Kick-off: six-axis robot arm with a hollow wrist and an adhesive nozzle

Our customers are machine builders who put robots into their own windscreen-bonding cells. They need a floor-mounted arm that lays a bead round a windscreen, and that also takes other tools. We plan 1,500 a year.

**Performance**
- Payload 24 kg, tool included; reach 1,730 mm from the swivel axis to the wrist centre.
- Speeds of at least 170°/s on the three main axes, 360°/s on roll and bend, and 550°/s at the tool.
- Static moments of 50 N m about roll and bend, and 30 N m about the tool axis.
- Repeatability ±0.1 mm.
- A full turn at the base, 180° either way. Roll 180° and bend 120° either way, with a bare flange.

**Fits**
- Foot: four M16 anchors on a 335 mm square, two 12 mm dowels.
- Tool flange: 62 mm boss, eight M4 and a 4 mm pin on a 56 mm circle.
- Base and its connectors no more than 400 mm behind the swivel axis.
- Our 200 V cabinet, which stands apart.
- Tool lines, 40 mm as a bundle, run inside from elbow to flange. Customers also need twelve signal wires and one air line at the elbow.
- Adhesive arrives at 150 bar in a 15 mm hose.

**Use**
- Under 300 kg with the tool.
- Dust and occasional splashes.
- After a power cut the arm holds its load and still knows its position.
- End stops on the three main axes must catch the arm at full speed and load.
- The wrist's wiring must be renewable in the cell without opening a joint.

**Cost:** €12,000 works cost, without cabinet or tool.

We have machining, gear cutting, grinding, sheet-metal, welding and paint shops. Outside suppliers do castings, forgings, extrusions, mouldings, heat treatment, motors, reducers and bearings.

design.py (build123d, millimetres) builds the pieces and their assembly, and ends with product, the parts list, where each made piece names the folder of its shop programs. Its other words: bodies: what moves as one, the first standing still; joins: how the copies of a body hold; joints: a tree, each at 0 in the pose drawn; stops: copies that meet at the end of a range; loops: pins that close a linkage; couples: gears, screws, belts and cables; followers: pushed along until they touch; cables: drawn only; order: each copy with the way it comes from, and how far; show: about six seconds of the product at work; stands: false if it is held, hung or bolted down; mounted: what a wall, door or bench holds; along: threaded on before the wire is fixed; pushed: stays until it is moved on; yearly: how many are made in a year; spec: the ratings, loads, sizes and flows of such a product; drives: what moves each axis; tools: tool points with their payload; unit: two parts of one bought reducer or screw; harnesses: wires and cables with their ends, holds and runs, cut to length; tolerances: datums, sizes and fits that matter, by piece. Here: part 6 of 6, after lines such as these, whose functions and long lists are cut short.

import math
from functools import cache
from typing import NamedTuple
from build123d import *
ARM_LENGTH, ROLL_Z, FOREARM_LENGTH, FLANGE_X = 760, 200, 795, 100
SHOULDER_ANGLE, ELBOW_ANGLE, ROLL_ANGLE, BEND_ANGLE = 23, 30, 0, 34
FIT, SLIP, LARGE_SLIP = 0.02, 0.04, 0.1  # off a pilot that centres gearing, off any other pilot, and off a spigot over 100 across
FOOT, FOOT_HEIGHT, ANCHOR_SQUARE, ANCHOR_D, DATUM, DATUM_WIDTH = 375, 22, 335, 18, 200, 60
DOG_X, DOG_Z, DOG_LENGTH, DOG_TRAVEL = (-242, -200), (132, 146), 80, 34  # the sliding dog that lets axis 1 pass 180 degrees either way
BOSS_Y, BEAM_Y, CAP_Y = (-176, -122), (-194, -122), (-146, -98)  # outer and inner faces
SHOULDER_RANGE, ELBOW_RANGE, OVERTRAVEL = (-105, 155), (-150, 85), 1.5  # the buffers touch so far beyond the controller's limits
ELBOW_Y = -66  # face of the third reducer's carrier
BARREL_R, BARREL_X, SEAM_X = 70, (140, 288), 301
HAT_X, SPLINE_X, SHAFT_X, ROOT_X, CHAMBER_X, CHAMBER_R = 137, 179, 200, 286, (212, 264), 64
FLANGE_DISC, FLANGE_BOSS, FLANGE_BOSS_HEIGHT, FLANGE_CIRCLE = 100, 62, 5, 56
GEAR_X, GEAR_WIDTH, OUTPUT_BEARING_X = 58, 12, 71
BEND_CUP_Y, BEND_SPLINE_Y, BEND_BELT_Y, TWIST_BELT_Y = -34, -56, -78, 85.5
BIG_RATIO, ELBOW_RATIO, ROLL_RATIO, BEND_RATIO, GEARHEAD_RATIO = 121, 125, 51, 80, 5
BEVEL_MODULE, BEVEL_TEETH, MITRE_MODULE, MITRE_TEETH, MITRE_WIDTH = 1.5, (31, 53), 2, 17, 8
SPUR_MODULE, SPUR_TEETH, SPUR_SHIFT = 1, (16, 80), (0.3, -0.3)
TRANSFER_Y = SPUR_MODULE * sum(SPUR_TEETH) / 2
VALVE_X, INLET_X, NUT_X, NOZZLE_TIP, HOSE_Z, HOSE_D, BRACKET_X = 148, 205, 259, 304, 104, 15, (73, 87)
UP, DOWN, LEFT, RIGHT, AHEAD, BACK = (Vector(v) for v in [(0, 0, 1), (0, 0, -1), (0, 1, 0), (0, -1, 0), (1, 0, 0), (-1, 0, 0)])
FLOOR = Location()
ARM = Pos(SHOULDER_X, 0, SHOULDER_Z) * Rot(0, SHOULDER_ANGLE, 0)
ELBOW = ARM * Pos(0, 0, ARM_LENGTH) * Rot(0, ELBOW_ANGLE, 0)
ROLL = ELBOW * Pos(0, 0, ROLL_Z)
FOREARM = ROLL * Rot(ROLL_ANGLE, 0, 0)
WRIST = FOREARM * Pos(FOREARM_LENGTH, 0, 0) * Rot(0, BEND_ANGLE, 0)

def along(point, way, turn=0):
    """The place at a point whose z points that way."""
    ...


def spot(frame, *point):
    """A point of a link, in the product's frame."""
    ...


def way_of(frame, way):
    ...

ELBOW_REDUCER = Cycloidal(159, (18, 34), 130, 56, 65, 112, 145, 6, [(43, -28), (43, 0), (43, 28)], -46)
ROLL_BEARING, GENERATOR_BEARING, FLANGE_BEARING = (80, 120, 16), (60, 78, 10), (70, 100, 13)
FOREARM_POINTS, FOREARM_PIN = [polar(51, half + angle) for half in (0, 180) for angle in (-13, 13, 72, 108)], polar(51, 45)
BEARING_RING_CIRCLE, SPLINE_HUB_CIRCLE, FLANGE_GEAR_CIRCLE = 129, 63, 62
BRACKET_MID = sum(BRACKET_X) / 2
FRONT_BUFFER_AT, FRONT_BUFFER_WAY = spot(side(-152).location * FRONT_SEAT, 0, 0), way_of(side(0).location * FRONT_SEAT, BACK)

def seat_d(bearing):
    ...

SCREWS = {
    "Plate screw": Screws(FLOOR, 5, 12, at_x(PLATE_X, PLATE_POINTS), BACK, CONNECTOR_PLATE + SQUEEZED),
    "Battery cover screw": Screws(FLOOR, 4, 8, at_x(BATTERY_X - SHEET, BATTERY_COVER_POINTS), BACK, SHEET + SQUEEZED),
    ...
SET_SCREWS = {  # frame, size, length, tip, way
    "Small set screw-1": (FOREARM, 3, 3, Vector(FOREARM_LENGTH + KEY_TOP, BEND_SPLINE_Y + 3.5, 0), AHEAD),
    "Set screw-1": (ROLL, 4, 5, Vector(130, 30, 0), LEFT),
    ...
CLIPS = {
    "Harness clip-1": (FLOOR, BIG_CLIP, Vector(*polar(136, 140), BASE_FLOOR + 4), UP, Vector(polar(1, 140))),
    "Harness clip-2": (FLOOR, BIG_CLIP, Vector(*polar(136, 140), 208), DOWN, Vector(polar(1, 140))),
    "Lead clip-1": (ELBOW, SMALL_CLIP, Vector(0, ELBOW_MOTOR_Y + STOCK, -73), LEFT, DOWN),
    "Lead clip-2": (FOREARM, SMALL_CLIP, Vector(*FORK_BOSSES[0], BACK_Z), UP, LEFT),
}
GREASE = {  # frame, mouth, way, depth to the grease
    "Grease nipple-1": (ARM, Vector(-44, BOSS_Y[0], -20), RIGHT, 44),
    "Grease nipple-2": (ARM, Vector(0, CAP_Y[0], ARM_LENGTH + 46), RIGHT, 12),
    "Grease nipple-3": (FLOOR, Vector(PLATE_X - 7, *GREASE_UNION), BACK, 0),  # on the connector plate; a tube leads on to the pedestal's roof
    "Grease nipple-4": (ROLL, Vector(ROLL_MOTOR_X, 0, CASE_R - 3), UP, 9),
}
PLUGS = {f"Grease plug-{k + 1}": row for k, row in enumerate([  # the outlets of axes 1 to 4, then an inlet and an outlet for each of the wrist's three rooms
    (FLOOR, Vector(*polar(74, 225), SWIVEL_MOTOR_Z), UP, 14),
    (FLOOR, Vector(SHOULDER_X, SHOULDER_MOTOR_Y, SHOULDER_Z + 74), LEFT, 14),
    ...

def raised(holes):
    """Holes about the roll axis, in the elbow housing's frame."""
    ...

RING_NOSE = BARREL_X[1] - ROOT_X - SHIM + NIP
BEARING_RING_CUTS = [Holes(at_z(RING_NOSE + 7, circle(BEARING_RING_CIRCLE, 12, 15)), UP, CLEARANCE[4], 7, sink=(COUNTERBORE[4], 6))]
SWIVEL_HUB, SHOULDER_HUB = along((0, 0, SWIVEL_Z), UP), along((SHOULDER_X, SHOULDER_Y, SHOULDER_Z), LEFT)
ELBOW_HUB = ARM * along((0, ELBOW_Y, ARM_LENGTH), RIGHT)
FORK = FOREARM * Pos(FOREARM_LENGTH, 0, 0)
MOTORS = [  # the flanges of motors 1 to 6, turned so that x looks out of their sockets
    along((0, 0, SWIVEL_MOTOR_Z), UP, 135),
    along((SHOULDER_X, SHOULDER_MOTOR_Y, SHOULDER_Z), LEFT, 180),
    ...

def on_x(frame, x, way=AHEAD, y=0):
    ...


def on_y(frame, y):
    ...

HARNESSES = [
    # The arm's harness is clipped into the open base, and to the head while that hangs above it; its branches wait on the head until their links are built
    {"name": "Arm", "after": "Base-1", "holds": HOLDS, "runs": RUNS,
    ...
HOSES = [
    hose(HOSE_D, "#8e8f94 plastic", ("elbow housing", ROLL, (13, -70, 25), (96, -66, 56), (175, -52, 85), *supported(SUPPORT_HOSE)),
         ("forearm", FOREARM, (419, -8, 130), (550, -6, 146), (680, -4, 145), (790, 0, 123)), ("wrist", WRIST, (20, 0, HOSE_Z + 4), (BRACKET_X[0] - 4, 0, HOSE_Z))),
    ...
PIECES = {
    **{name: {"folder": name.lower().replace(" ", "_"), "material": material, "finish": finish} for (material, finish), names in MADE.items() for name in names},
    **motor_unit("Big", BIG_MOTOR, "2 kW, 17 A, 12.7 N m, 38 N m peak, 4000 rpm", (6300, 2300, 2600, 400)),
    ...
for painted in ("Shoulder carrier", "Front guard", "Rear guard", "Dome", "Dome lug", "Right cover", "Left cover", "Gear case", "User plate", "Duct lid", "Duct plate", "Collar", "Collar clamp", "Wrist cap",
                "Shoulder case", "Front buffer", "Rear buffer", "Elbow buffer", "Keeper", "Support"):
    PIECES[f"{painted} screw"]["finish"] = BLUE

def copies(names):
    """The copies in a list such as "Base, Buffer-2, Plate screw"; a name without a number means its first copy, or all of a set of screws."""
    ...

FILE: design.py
def motor_case(prefix, number=1):
    return ", ".join(f"{prefix} motor {part}-{number}" for part in ("stator", "brake", "encoder"))


def fittings(*frames, but=()):
    """The screws, clips, nipples and plugs that are drawn in those frames."""
    def here(frame):
        return any(frame is other for other in frames)
    return ([copy for name, group in SCREWS.items() if here(group.frame) for copy in copies(name) if copy not in but] + [copy for copy, row in (GREASE | PLUGS).items() if here(row[0]) and copy not in but]
            + [copy for k, (clip, row) in enumerate(CLIPS.items()) if here(row[0]) for copy in (clip, f"Clip screw-{k + 1}") if copy not in but])


ON_BASE = copies("Base, Plate screw, Battery cover screw, Battery screw, Blank screw, Option screw, Socket screw, Base user screw, Base lid screw, Board screw, Earth screw, Bond screw, Keeper screw, "
                 "Swivel carrier screw, Grease nipple-3, Harness clip-1, Clip screw-1")
ON_FLANGE = copies("Flange, Flange gear, Flange bearing inner, Flange gear screw, Tool pin, Tool adapter, Tool screw, Valve spindle, Spindle set screw, Nozzle")
FOREARM_WASHERS = ", ".join(f"Forearm washer-{k + 1}" for k in range(len(FOREARM_POINTS)))
BODIES = {
    "base": ON_BASE,
    "stop dog": copies("Stop dog"),
    "head": fittings(FLOOR, but=ON_BASE) + copies(
        f"Turning head, Duct lid, Hood nut-1, Hood nut-2, Edge grommet, Duct plate, Lead hood, Conduit collar, Collar cap, Front buffer, {motor_case('Big')}, {motor_case('Big', 2)}, "
        "Big reducer case-1, Big reducer case-2, Big O-ring-1, Big O-ring-2, Big main bearing-1, Big main bearing-2, Big main bearing-3, Big main bearing-4"),
    "lower arm": fittings(ARM) + copies(
        "Lower arm, Fixture plug-1, Fixture plug-2, Fixture plug-3, Fixture plug-4, Big reducer carrier-2, Conduit clamp, Conduit guide, Guard, Rear buffer, Elbow buffer, Elbow reducer case, Elbow main bearing-1, Elbow main bearing-2, Elbow O-ring"),

    "elbow housing": fittings(ELBOW, ROLL) + copies(
        f"Elbow housing, Elbow reducer carrier, Carrier ring, Pinion seal, {motor_case('Elbow')}, Coil cover, Dome, Dome gasket, User plate, User gasket, User socket-2, Air port-2, Air port-3, Air nut-2, Air nut-3, Hose support, "
        f"Grommet, Gear case, {motor_case('Roll')}, Generator bearing outer-1, Generator shim-1, Roll flexspline, Spline seal, Liner seal, Roll bearing outer, Roll shim, Bearing ring, Roll seal"),
    "forearm": fittings(FOREARM) + copies(
        f"Forearm, {FOREARM_WASHERS}, Forearm pin-1, Forearm pin-2, Seal sleeve, Roll shaft, Lead bush, Spool tie, Liner, Spline hub, Roll circular spline, Generator bearing outer-2, Generator shim-2, "
        f"Roll bearing inner, Right cover, Left cover, Cover gasket-1, Cover gasket-2, Motor plate-1, Motor plate-2, {motor_case('Small')}, {motor_case('Twist')}, Bend belt, Twist belt, "
        "Right trunnion, Trunnion pin-1, Trunnion pin-2, Right bearing inner, Bend circular spline, Small bearing outer, Bend retainer, Left cap, Left seal, Left bearing outer, Bend shim"),
    "wrist": fittings(WRIST, but=ON_FLANGE) + copies(
        "Yoke, Bend flexspline, Cup pin-1, Diamond pin-1, Pilot bearing outer, Right bearing outer, Right seal, Left trunnion, Left bearing inner, Retainer shim, Left retainer, Mitre bearing outer, Eccentric sleeve, Sleeve set screw, "
        "Needle bearing-1, Needle bearing-2, Thrust washer-1, Thrust washer-2, Gear seal, Flange bearing outer, Flange shim, Clamp ring, Wrist cap, Flange seal, Tool bracket, Fork spacer, Tube block"),
    "flange": ON_FLANGE,
    "valve": copies("Valve body"),
    "swivel rotor": copies("Big motor rotor-1, Big pinion-1, Big pinion screw-1"),
    "shoulder rotor": copies("Big motor rotor-2, Big pinion-2, Big pinion screw-2"),
    "elbow rotor": copies("Elbow motor rotor, Elbow pinion, Elbow pinion screw"),
    "roll input": copies("Roll generator, Bevel wheel, Set screw-1, Generator spacer, Generator bearing inner-1, Generator bearing inner-2"),
    "roll rotor": copies("Roll motor rotor, Bevel pinion, Pinion shim, Roll pinion screw"),
    "bend input": copies("Bend shaft, Bend key-1, Bend key-2, Bend generator, Small set screw, Bend pulley, Set screw-3, Pilot bearing inner, Small bearing inner"),
    "bend rotor": copies("Small motor rotor, Bend motor pulley, Set screw-2"),
    "transfer": copies("Transfer shaft, Twist key, Mitre wheel"),
    "twist input": copies("Mitre shaft, Mitre shim, Mitre bearing inner, Pulley key, Twist pulley, End washer, End screw"),
    "gearhead": copies("Gearhead output, Twist motor pulley, Set screw-4"),
    "twist rotor": copies("Twist motor rotor"),
}


def hinge(name, on, moves, place, limits=None, angle=0):
    return {"name": name, "type": "hinge", "on": on, "moves": moves, "at": place.position, "axis": way_of(place, UP), **({"range": [limit - angle for limit in limits]} if limits else {})}


def spinner(name, on, place):
    return hinge(name, on, name, place)


def located(holes, zone):
    """A tolerance of position for each of these holes."""
    return [{"at": point - holes.way * holes.depth / 2, "position": zone} for point in holes.points]


def put(names, frame=None, way=None, travel=60):
    items = [names] if names.startswith("@") else copies(names)
    return {"put": items, "from": way_of(frame, way), "travel": travel} if frame else {"put": items}


def screw(*names):
    return [put(name, SCREWS[name].frame, SCREWS[name].way, SCREWS[name].length + 2) for name in names]


def tighten(copy, travel=12):
    frame, _, _, _, way = SET_SCREWS[copy]
    return put(copy, frame, way, travel)


def bearing(prefix, number=1):
    return f"{prefix} bearing inner-{number}, {prefix} bearing outer-{number}"


def aside(name, *steps):
    return {"group": name, "steps": list(steps)}


def reducer_aside(name, prefix, n, place):
    parts = f"{prefix} reducer case-{n}, {prefix} reducer carrier-{n}, {prefix} main bearing-{2 * n - 1}, {prefix} main bearing-{2 * n}"
    return aside(name, put(parts), put(f"{prefix} O-ring-{n}", place, UP, 30))


def motor_aside(name, prefix, n, place):
    return aside(name, put(f"{motor_case(prefix, n)}, {prefix} motor rotor-{n}"), put(f"{prefix} pinion-{n}", place, DOWN, 30), put(f"{prefix} pinion screw-{n}", place, DOWN, 100))


def clipped(*names):
    return [put(copy, CLIPS[name][0], CLIPS[name][3], 9) for name in names for copy in (name, f"Clip screw-{list(CLIPS).index(name) + 1}")]


ORDER = [
    put("Base"),
    *clipped("Harness clip-1"), put("Toothed washer-1", FLOOR, UP, 10), *screw("Earth screw"),
    put("Swivel buffer-1, Swivel buffer-2", FLOOR, UP), put("Stop dog", FLOOR, UP), put("Dog keeper", FLOOR, UP), *screw("Keeper screw"),
    reducer_aside("reducer 1", "Big", 1, SWIVEL_HUB),
    aside("head", put("Turning head"), put("@reducer 1", FLOOR, DOWN, 100), *screw("Swivel case screw"), *clipped("Harness clip-2")),
    put("@head", FLOOR, UP), *screw("Swivel carrier screw"), put("Grease fitting", FLOOR, DOWN, 20),
    motor_aside("motor 1", "Big", 1, MOTORS[0]),
    {"put": ["@motor 1"], "path": [[0, 0, 42], [-60, 30, 0], [0, 0, 360]]}, *screw("Swivel motor screw"),
    reducer_aside("reducer 2", "Big", 2, SHOULDER_HUB),
    put("@reducer 2", FLOOR, RIGHT, 100), *screw("Shoulder case screw"),
    motor_aside("motor 2", "Big", 2, MOTORS[1]),
    put("@motor 2", FLOOR, LEFT, 150), *screw("Shoulder motor screw"),
    put("Front buffer", FLOOR, FRONT_BUFFER_WAY), *screw("Front buffer screw"),
    reducer_aside("reducer 3", "Elbow", 1, ELBOW_HUB),
    aside("lower arm", put("Lower arm"), put("Fixture plug-1, Fixture plug-2, Fixture plug-3, Fixture plug-4", ARM, LEFT, 20), put("Rear buffer", ARM, LEFT), *screw("Rear buffer screw")),
    put("@lower arm", ARM, RIGHT), *screw("Shoulder carrier screw"),
    put("@reducer 3", ARM, LEFT), *screw("Elbow case screw"), put("Elbow buffer", ARM, LEFT), *screw("Elbow buffer screw"),
    aside("elbow", put("Elbow housing"), put("Pinion seal", ELBOW, LEFT, 90)),
    put("@elbow", ELBOW, LEFT, 100), put("Carrier ring", ELBOW, LEFT, 90), *screw("Elbow carrier screw"),
    motor_aside("motor 3", "Elbow", 1, MOTORS[2]),
    put("@motor 3", ELBOW, LEFT, 180), *screw("Elbow motor screw"),
    aside("roll shaft", put("Roll shaft"), put("Liner", ROLL, BACK), put(bearing("Roll"), ROLL, AHEAD), put("Forearm pin-1", ROLL, AHEAD)),
    put("@roll shaft", ROLL, AHEAD, 250), put("Roll shim", ROLL, AHEAD),
    aside("bearing ring", put("Bearing ring"), put("Roll seal", ROLL, AHEAD)),
    put("@bearing ring", ROLL, AHEAD), *screw("Bearing ring screw"),
    aside("seal sleeve", put("Seal sleeve"), put("Forearm pin-2", ROLL, AHEAD)),
    put("@seal sleeve", ROLL, AHEAD), *screw("Seal sleeve screw"),
    aside("forearm", put("Forearm"), put("Left seal", FOREARM, LEFT), put("Trunnion pin-1, Trunnion pin-2", FOREARM, RIGHT)),
    put("@forearm", FOREARM, AHEAD),
    *[{"put": [f"Forearm {part}-{k}" for k in numbers], "path": [way_of(FOREARM, way) for way in (AHEAD * 27, *ways)]}
      for numbers, ways in [((1, 2), [UP * 55, RIGHT * 150]), ((3, 4, 5, 6), [RIGHT * 120]), ((7, 8), [DOWN * 60])] for part in ("washer", "screw")],
    {"put": ["Spool tie-1"], "in_place": "tied"}, {"put": ["Lead bush-1"], "path": [way_of(FOREARM, way) for way in (AHEAD * 11, LEFT * 4, AHEAD * 30)]},
    put("Coil cover", ELBOW, RIGHT, 100), *screw("Coil cover screw"),
    put("Spline seal", ROLL, BACK, 160), put("Spline hub", ROLL, BACK, 160), *screw("Spline hub screw"),
    put("Roll circular spline", ROLL, BACK, 140), *screw("Roll spline screw"),
    aside("roll input", put("Roll generator"), put(bearing("Generator", 2), ROLL, AHEAD), put("Roll flexspline", ROLL, BACK, 130), put("Bevel wheel", ROLL, BACK, 100), tighten("Set screw-1"),
          put("Generator spacer", ROLL, BACK, 80), put(bearing("Generator"), ROLL, BACK)),  # pressed together on the bench; both bearings then slide into their seats
    put("Generator shim-2", ROLL, BACK, 150), put("@roll input", ROLL, BACK, 150),  # the two shims set the bevel wheel's place and take up its bearings' end play
    aside("gear case", put("Gear case"), put("Liner seal", ROLL, AHEAD, 100), put("Generator shim-1", ROLL, AHEAD, 100)),
    put("@gear case", ROLL, BACK, 100), *screw("Gear case screw"),
    aside("motor 4", put(f"{motor_case('Roll')}, Roll motor rotor"), *[put(name, ROLL, LEFT) for name in ("Pinion shim", "Bevel pinion", "Roll pinion screw")]),
    put("@motor 4", ROLL, RIGHT), *screw("Roll motor screw"),
    aside("flange", put("Flange"), put("Clamp ring", WRIST, BACK), put("Flange shim", WRIST, BACK), put(bearing("Flange"), WRIST, BACK),
          put("Flange gear", WRIST, BACK), *screw("Flange gear screw")),
    aside("wrist cap", put("Wrist cap"), put("Flange seal", WRIST, AHEAD)),
    aside("sleeve", put("Eccentric sleeve"), put("Needle bearing-1", WRIST, BACK), put("Needle bearing-2", WRIST, AHEAD)),
    aside("transfer shaft", put("Transfer shaft"), put("Thrust washer-2", WRIST, BACK), put("@sleeve", WRIST, BACK), put("Thrust washer-1", WRIST, BACK), put("Twist key", WRIST, LEFT, 10)),
    aside("yoke", put("Yoke"), put("Gear seal", WRIST, AHEAD), put("@transfer shaft", WRIST, AHEAD, 80), {"put": ["Mitre wheel-1"], "path": [way_of(WRIST, BACK) * 16, way_of(WRIST, LEFT) * 40]},
          put("@flange", WRIST, AHEAD), *screw("Clamp ring screw"), put("@wrist cap", WRIST, AHEAD), *screw("Wrist cap screw"), tighten("Sleeve set screw-1", 25),
          put(bearing("Pilot"), WRIST, RIGHT), put(bearing("Right"), WRIST, RIGHT), put("Right seal", WRIST, RIGHT),
          put("Cup pin-1, Diamond pin-1", WRIST, RIGHT)),
    {"put": ["@yoke"], "path": [way_of(FOREARM, RIGHT), way_of(FOREARM, AHEAD) * 130]},  # from here on, all of the wrist slides together by hand
    aside("left trunnion", put("Left trunnion"), put(bearing("Mitre"), FOREARM, RIGHT), *[put(name, FOREARM, LEFT) for name in (bearing("Left"), "Retainer shim", "Left retainer")],
          put("Mitre shim", FOREARM, RIGHT), put("Mitre shaft", FOREARM, RIGHT), *[put(name, FOREARM, LEFT) for name in ("Pulley key", "Twist pulley", "End washer", "End screw")]),
    put("@left trunnion", FOREARM, LEFT), *screw("Left trunnion screw"), put("Bend shim", FOREARM, LEFT), put("Left cap", FOREARM, LEFT), *screw("Left cap screw"),
    aside("bend shaft", put("Bend shaft"), put("Bend key-1", FOREARM, AHEAD, 10), put("Bend generator", FOREARM, RIGHT), tighten("Small set screw-1"), put("Bend retainer", FOREARM, RIGHT),
          put(bearing("Small"), FOREARM, RIGHT), put("Bend key-2", FOREARM, AHEAD, 10)),
    put("Bend flexspline", WRIST, RIGHT), *screw("Bend cup screw"), put("@bend shaft", FOREARM, RIGHT),
    aside("right trunnion", put("Right trunnion"), put("Bend circular spline", FOREARM, LEFT), *screw("Bend spline screw")),
    put("@right trunnion", FOREARM, RIGHT), *screw("Right trunnion screw", "Bend retainer screw"), put("Bend pulley", FOREARM, RIGHT), tighten("Set screw-3", 50),
    aside("motor 5", put(f"{motor_case('Small')}, Small motor rotor"), put("Motor plate-1", FOREARM, RIGHT), *screw("Bend motor screw"),
          put("Bend motor pulley", FOREARM, RIGHT), tighten("Set screw-2")),
    put("@motor 5", FOREARM, RIGHT, 160), *screw("Bend plate screw"), {"put": ["Bend belt-1"], "in_place": "wound"},  # each belt is slipped over its pulleys and tensioned
    aside("motor 6", put(f"{motor_case('Twist')}, Twist motor rotor, Gearhead output"), put("Motor plate-2", FOREARM, LEFT), *screw("Twist motor screw"),
          put("Twist motor pulley", FOREARM, LEFT), tighten("Set screw-4")),
    put("@motor 6", FOREARM, LEFT, 170), *screw("Twist plate screw"), {"put": ["Twist belt-1"], "in_place": "wound"},
    *[put(copy, frame, way, 15) for copy, (frame, _, way, _) in (GREASE | PLUGS).items() if copy not in ON_BASE],
    put("Dome gasket", ELBOW, RIGHT), *clipped("Lead clip-1", "Lead clip-2"), put("Grommet", ELBOW, RIGHT, 20),  # the elbow's branches go in through the gasket
    aside("user plate", put("User plate"), put("User socket-2, Air port-2, Air port-3", ELBOW, LEFT), *screw("Elbow user screw"), put("Air nut-2, Air nut-3", ELBOW, RIGHT)),
    put("User gasket", ELBOW, LEFT), put("@user plate", ELBOW, LEFT), *screw("User plate screw"),
    aside("connector plate", put("Connector plate"), put("Main socket, Encoder socket, User socket-1, Air port-1, Grease union", FLOOR, BACK), *screw("Socket screw", "Base user screw", "Bond screw"),
          put("Air nut-1, Union nut, Toothed washer-2, Toothed washer-3", FLOOR, AHEAD), put("Bond nut-1, Bond nut-2", FLOOR, AHEAD), put("Grease nipple-3", FLOOR, BACK),
          put("Blanking plate", FLOOR, BACK), *screw("Blank screw", "Option screw")),
    put("Plate gasket", FLOOR, BACK), put("@connector plate", FLOOR, BACK), *screw("Plate screw"),
    aside("battery", put("Battery cover"), put("Battery", FLOOR, AHEAD), *screw("Battery screw")),
    put("Battery gasket", FLOOR, BACK), put("@battery", FLOOR, BACK), *screw("Battery cover screw"),
    aside("base lid", put("Base lid"), put("Standoff-1, Standoff-2, Standoff-3", FLOOR, UP), put("Encoder board", FLOOR, DOWN), *screw("Board screw")),
    put("Lid gasket", FLOOR, UP), put("@base lid", FLOOR, UP), *screw("Base lid screw"),
    aside("duct lid", put("Duct lid"), put("Hood nut-1, Hood nut-2", FLOOR, DOWN), put("Edge grommet", FLOOR, AHEAD, 110)),
    {"put": ["@duct lid"], "path": [UP * 3, BACK * 390]}, *screw("Duct lid screw"),
    put("Conduit collar", FLOOR, AHEAD), {"put": ["Collar cap-1"], "path": [BACK * 24, UP * 30]}, *screw("Collar clamp screw", "Collar screw"),
    put("Lead hood", FLOOR, UP, 40), *screw("Hood screw"), put("Duct plate", FLOOR, RIGHT), *screw("Duct plate screw"),
    put("Conduit clamp, Conduit guide", ARM, RIGHT), *screw("Clamp screw"), put("Guard", ARM, RIGHT, 80), *screw("Front guard screw", "Rear guard screw"),
    put("Dome", ELBOW, RIGHT), *screw("Dome screw", "Dome lug screw"),
    put("Cover gasket-1", FOREARM, RIGHT), put("Right cover", FOREARM, RIGHT), *screw("Right cover screw"),
    put("Cover gasket-2", FOREARM, LEFT), put("Left cover", FOREARM, LEFT), *screw("Left cover screw"),
    put("Hose support", ELBOW, UP), *screw("Support screw"),
    put("Tool bracket", WRIST, UP), *screw("Bracket screw"), put("Tube block", WRIST, DOWN), *screw("Tube block screw"),
    put("Tool pin", WRIST, AHEAD), put("Tool adapter", WRIST, AHEAD), *screw("Tool screw"),
    put("Valve body, Valve spindle", WRIST, AHEAD), tighten("Spindle set screw-1", 20), put("Fork spacer", WRIST, UP, 30), *screw("Fork screw"), put("Nozzle", WRIST, AHEAD),
]
PRESSED = {  # what each piece has pressed into it or onto it; bush, grommet and clinched parts are drawn at their seats' size
    "Base lid": "Standoff-1, Standoff-2, Standoff-3", "Duct lid": "Hood nut-1, Hood nut-2",
    "Elbow housing": "Pinion seal, Spline seal, Roll bearing outer, Grommet", "Gear case": "Liner seal", "Bearing ring": "Roll seal",
    "Roll generator": "Generator bearing inner-1, Generator bearing inner-2, Bevel wheel", "Roll shaft": "Liner, Roll bearing inner, Forearm pin-1", "Seal sleeve": "Forearm pin-2, Lead bush",
    "Left trunnion": "Left bearing inner, Mitre bearing outer", "Forearm": "Left seal, Trunnion pin-1, Trunnion pin-2",
    "Bend shaft": "Small bearing inner, Bend key-1, Bend key-2", "Mitre shaft": "Pulley key",
    "Transfer shaft": "Mitre wheel, Twist key", "Eccentric sleeve": "Needle bearing-1, Needle bearing-2",
    "Yoke": "Right bearing outer, Right seal, Pilot bearing outer, Cup pin-1, Diamond pin-1, Flange bearing outer, Gear seal",
    "Wrist cap": "Flange seal", "Flange": "Flange bearing inner, Tool pin",
}

product = {
    "name": "Six-axis hollow-wrist robot arm with an adhesive nozzle",
    "yearly": 1500,
    "pieces": PIECES,
    "bodies": BODIES,
    "joins": [[copy, f"{seat}-1", "press"] for seat, names in PRESSED.items() for copy in copies(names)] + [["Spool tie-1", "Roll shaft-1", "clamp"], ["Edge grommet-1", "Duct lid-1", "clamp"]]
    + [[f"Swivel buffer-{k}", "Base-1", "glue"] for k in (1, 2)],  # bonded to the ends of the dog's track
    "joints": [
        hinge("swivel", "base", "head", SWIVEL_HUB, (-180, 180)),
        hinge("shoulder", "head", "lower arm", SHOULDER_HUB, SHOULDER_RANGE, SHOULDER_ANGLE),
        hinge("elbow", "lower arm", "elbow housing", ELBOW * along((0, ELBOW_Y, 0), LEFT), ELBOW_RANGE, ELBOW_ANGLE),
        hinge("roll", "elbow housing", "forearm", on_x(ROLL, ROOT_X), (-200, 200), ROLL_ANGLE),
        hinge("bend", "forearm", "wrist", FORK * along((0, 0, 0), LEFT), (-150, 150), BEND_ANGLE),
        hinge("twist", "wrist", "flange", on_x(WRIST, FLANGE_X), (-455, 455)),
        spinner("valve", "flange", on_x(WRIST, INLET_X)),
        {"name": "stop dog", "type": "slide", "on": "base", "moves": "stop dog", "at": [sum(DOG_X) / 2, 0, DOG_Z[0]], "axis": LEFT, "range": [-DOG_TRAVEL, DOG_TRAVEL]},
        spinner("swivel rotor", "head", MOTORS[0]), spinner("shoulder rotor", "head", MOTORS[1]), spinner("elbow rotor", "elbow housing", MOTORS[2]),
        spinner("roll input", "elbow housing", on_x(ROLL, BARREL_X[0])), spinner("roll rotor", "elbow housing", MOTORS[3]),
        spinner("bend input", "forearm", on_y(FORK, BEND_BELT_Y)), spinner("bend rotor", "forearm", MOTORS[4]),
        spinner("transfer", "wrist", on_x(WRIST, GEAR_X, y=TRANSFER_Y)),
        spinner("twist input", "wrist", on_y(FORK, TWIST_BELT_Y)),
        spinner("gearhead", "forearm", MOTORS[5]), spinner("twist rotor", "forearm", MOTORS[5]),
    ],
    "stops": [{"joint": "stop dog", "at": way * DOG_TRAVEL, "between": ["Stop dog-1", f"Swivel buffer-{k}"]} for k, way in [(1, 1), (2, -1)]],
    "followers": [{"joint": "stop dog", "between": ["Stop dog-1", "Turning head-1"], "pushed": True}],
    "loops": [{"between": ["wrist", "valve"], "type": "slot", "along": way_of(WRIST, UP), "at": spot(WRIST, BRACKET_MID, 0, HOSE_Z), "axis": way_of(WRIST, AHEAD)}],  # the bracket's fork keeps the valve from turning
    "couples": [
        {"follows": "swivel rotor", "drive": "swivel", "ratio": -BIG_RATIO, "between": ["Big pinion-1", "Big reducer carrier-1"], "unit": True},
        {"follows": "shoulder rotor", "drive": "shoulder", "ratio": BIG_RATIO, "between": ["Big pinion-2", "Big reducer carrier-2"], "unit": True},
        {"follows": "elbow rotor", "drive": "elbow", "ratio": ELBOW_RATIO, "between": ["Elbow pinion-1", "Elbow reducer carrier-1"], "unit": True},
        {"follows": "roll input", "drive": "roll", "ratio": ROLL_RATIO, "between": ["Roll generator-1", "Roll circular spline-1"], "unit": True},
        {"follows": "roll rotor", "drive": "roll input", "ratio": -BEVEL_TEETH[1] / BEVEL_TEETH[0], "between": ["Bevel pinion-1", "Bevel wheel-1"]},
        {"follows": "bend input", "drive": "bend", "ratio": BEND_RATIO, "between": ["Bend generator-1", "Bend flexspline-1"], "unit": True},
        {"follows": "bend rotor", "drive": "bend input", "between": ["Bend motor pulley-1", "Bend pulley-1"], "belt": "Bend belt-1"},
        {"follows": "transfer", "drive": "twist", "ratio": -SPUR_TEETH[1] / SPUR_TEETH[0], "between": ["Transfer shaft-1", "Flange gear-1"]},
        {"follows": "twist input", "drive": "transfer", "ratio": -1, "between": ["Mitre shaft-1", "Mitre wheel-1"]},
        {"follows": "gearhead", "drive": "twist input", "between": ["Twist motor pulley-1", "Twist pulley-1"], "belt": "Twist belt-1"},  # axis 5 adds its own turn
        {"follows": "twist rotor", "drive": "gearhead", "ratio": GEARHEAD_RATIO, "between": ["Twist motor rotor-1", "Gearhead output-1"], "unit": True},
    ],
    "drives": [  # motor x ratio x efficiency, or what the reducer or the belt's teeth bear where that is less
        {"joint": "swivel", "by": ["Big motor stator-1", "Big motor rotor-1"], "rated": 1220, "peak": 3000, "speed": 197, "brake": True},
        {"joint": "shoulder", "by": ["Big motor stator-2", "Big motor rotor-2"], "rated": 1220, "peak": 3000, "speed": 190, "brake": True},
        {"joint": "elbow", "by": ["Elbow motor stator-1", "Elbow motor rotor-1"], "rated": 412, "peak": 1029, "speed": 210, "brake": True},
        {"joint": "roll", "by": ["Roll motor stator-1", "Roll motor rotor-1"], "rated": 72, "peak": 216, "speed": 410, "brake": True},
        {"joint": "bend", "by": ["Small motor stator-1", "Small motor rotor-1"], "rated": 63, "peak": 137, "speed": 410, "brake": True},
        {"joint": "twist", "by": ["Twist motor stator-1", "Twist motor rotor-1"], "rated": 40, "peak": 60, "speed": 620, "brake": True, "with": "bend"},
    ],
    "tools": [{"on": "Flange-1", "at": spot(WRIST, FLANGE_X, 0, 0), "payload_kg": 24}],
    "tolerances": {
        "Lower arm": {"general": "ISO 2768-mK", "datums": [[0, ELBOW_Y - ELBOW_REDUCER.flange[1], ARM_LENGTH + ELBOW_REDUCER.case_circle / 2], [0, CAP_Y[1] - 12, ARM_LENGTH + ELBOW_REDUCER.spigot / 2]],
                      "features": located(SCREWS["Elbow case screw"].tapped(), 0.2) + [{"at": [0, CAP_Y[1] - 12, ARM_LENGTH], "d": ELBOW_REDUCER.spigot, "size": "H8", "position": 0.1}]},
        "Elbow housing": {"general": "ISO 2768-mK", "datums": [[BARREL_X[1], 0, ROLL_Z + BEARING_RING_CIRCLE / 2], [ROOT_X - 8, 0, ROLL_Z + seat_d(ROLL_BEARING) / 2]],
                          "features": located(raised(SCREWS["Bearing ring screw"].tapped()), 0.15) + [{"at": [ROOT_X - 8, 0, ROLL_Z], "d": seat_d(ROLL_BEARING), "position": 0.1}]},
        "Bearing ring": {"general": "ISO 2768-mK", "datums": [[BEARING_RING_CIRCLE / 2, 0, RING_NOSE], [(ROLL_BEARING[1] - LARGE_SLIP) / 2, 0, RING_NOSE / 2]], "features": located(BEARING_RING_CUTS[0], 0.15)},
        "together": [["Forearm", "Right trunnion"]],  # the dowels' holes are reamed through both
    },
    "harnesses": HARNESSES,
    "cables": HOSES,
    "order": ORDER,
    "show": [
        {"move": {"swivel": 25, "shoulder": 9, "elbow": -15, "bend": 6, "roll": 8, "twist": 25}, "seconds": 1},
        {"move": {"swivel": 18, "shoulder": 36, "elbow": -60, "bend": 24, "roll": 8, "twist": 110}, "seconds": 1},
        {"move": {"swivel": -18, "shoulder": 36, "elbow": -60, "bend": 24, "roll": -8, "twist": 160}, "seconds": 1.2},
        {"move": {"swivel": -25, "shoulder": 9, "elbow": -15, "bend": 6, "roll": -8, "twist": 250}, "seconds": 1},
        {"move": {"swivel": -70, "shoulder": -15, "elbow": -35, "bend": 45, "roll": 60, "twist": -220}, "seconds": 1.4},
        {"move": {"swivel": 0, "shoulder": 0, "elbow": 0, "bend": 0, "roll": 0, "twist": 0}, "seconds": 1.2},
    ],
    "stands": False,
    "mounted": ["Base-1"],
    "spec": {"grams": 271000,
             "volts": 200,
             "mates": [["Base-1", f"holes {ANCHOR_SQUARE}"], ["Flange-1", f"PCD {FLANGE_CIRCLE}"]],
             "flows": [{"of": "adhesive", "bar": 150, "in": spot(WRIST, BRACKET_X[0], 0, HOSE_Z), "out": spot(WRIST, NOZZLE_TIP - 3, 0, 0), "bore": 4}]},
}
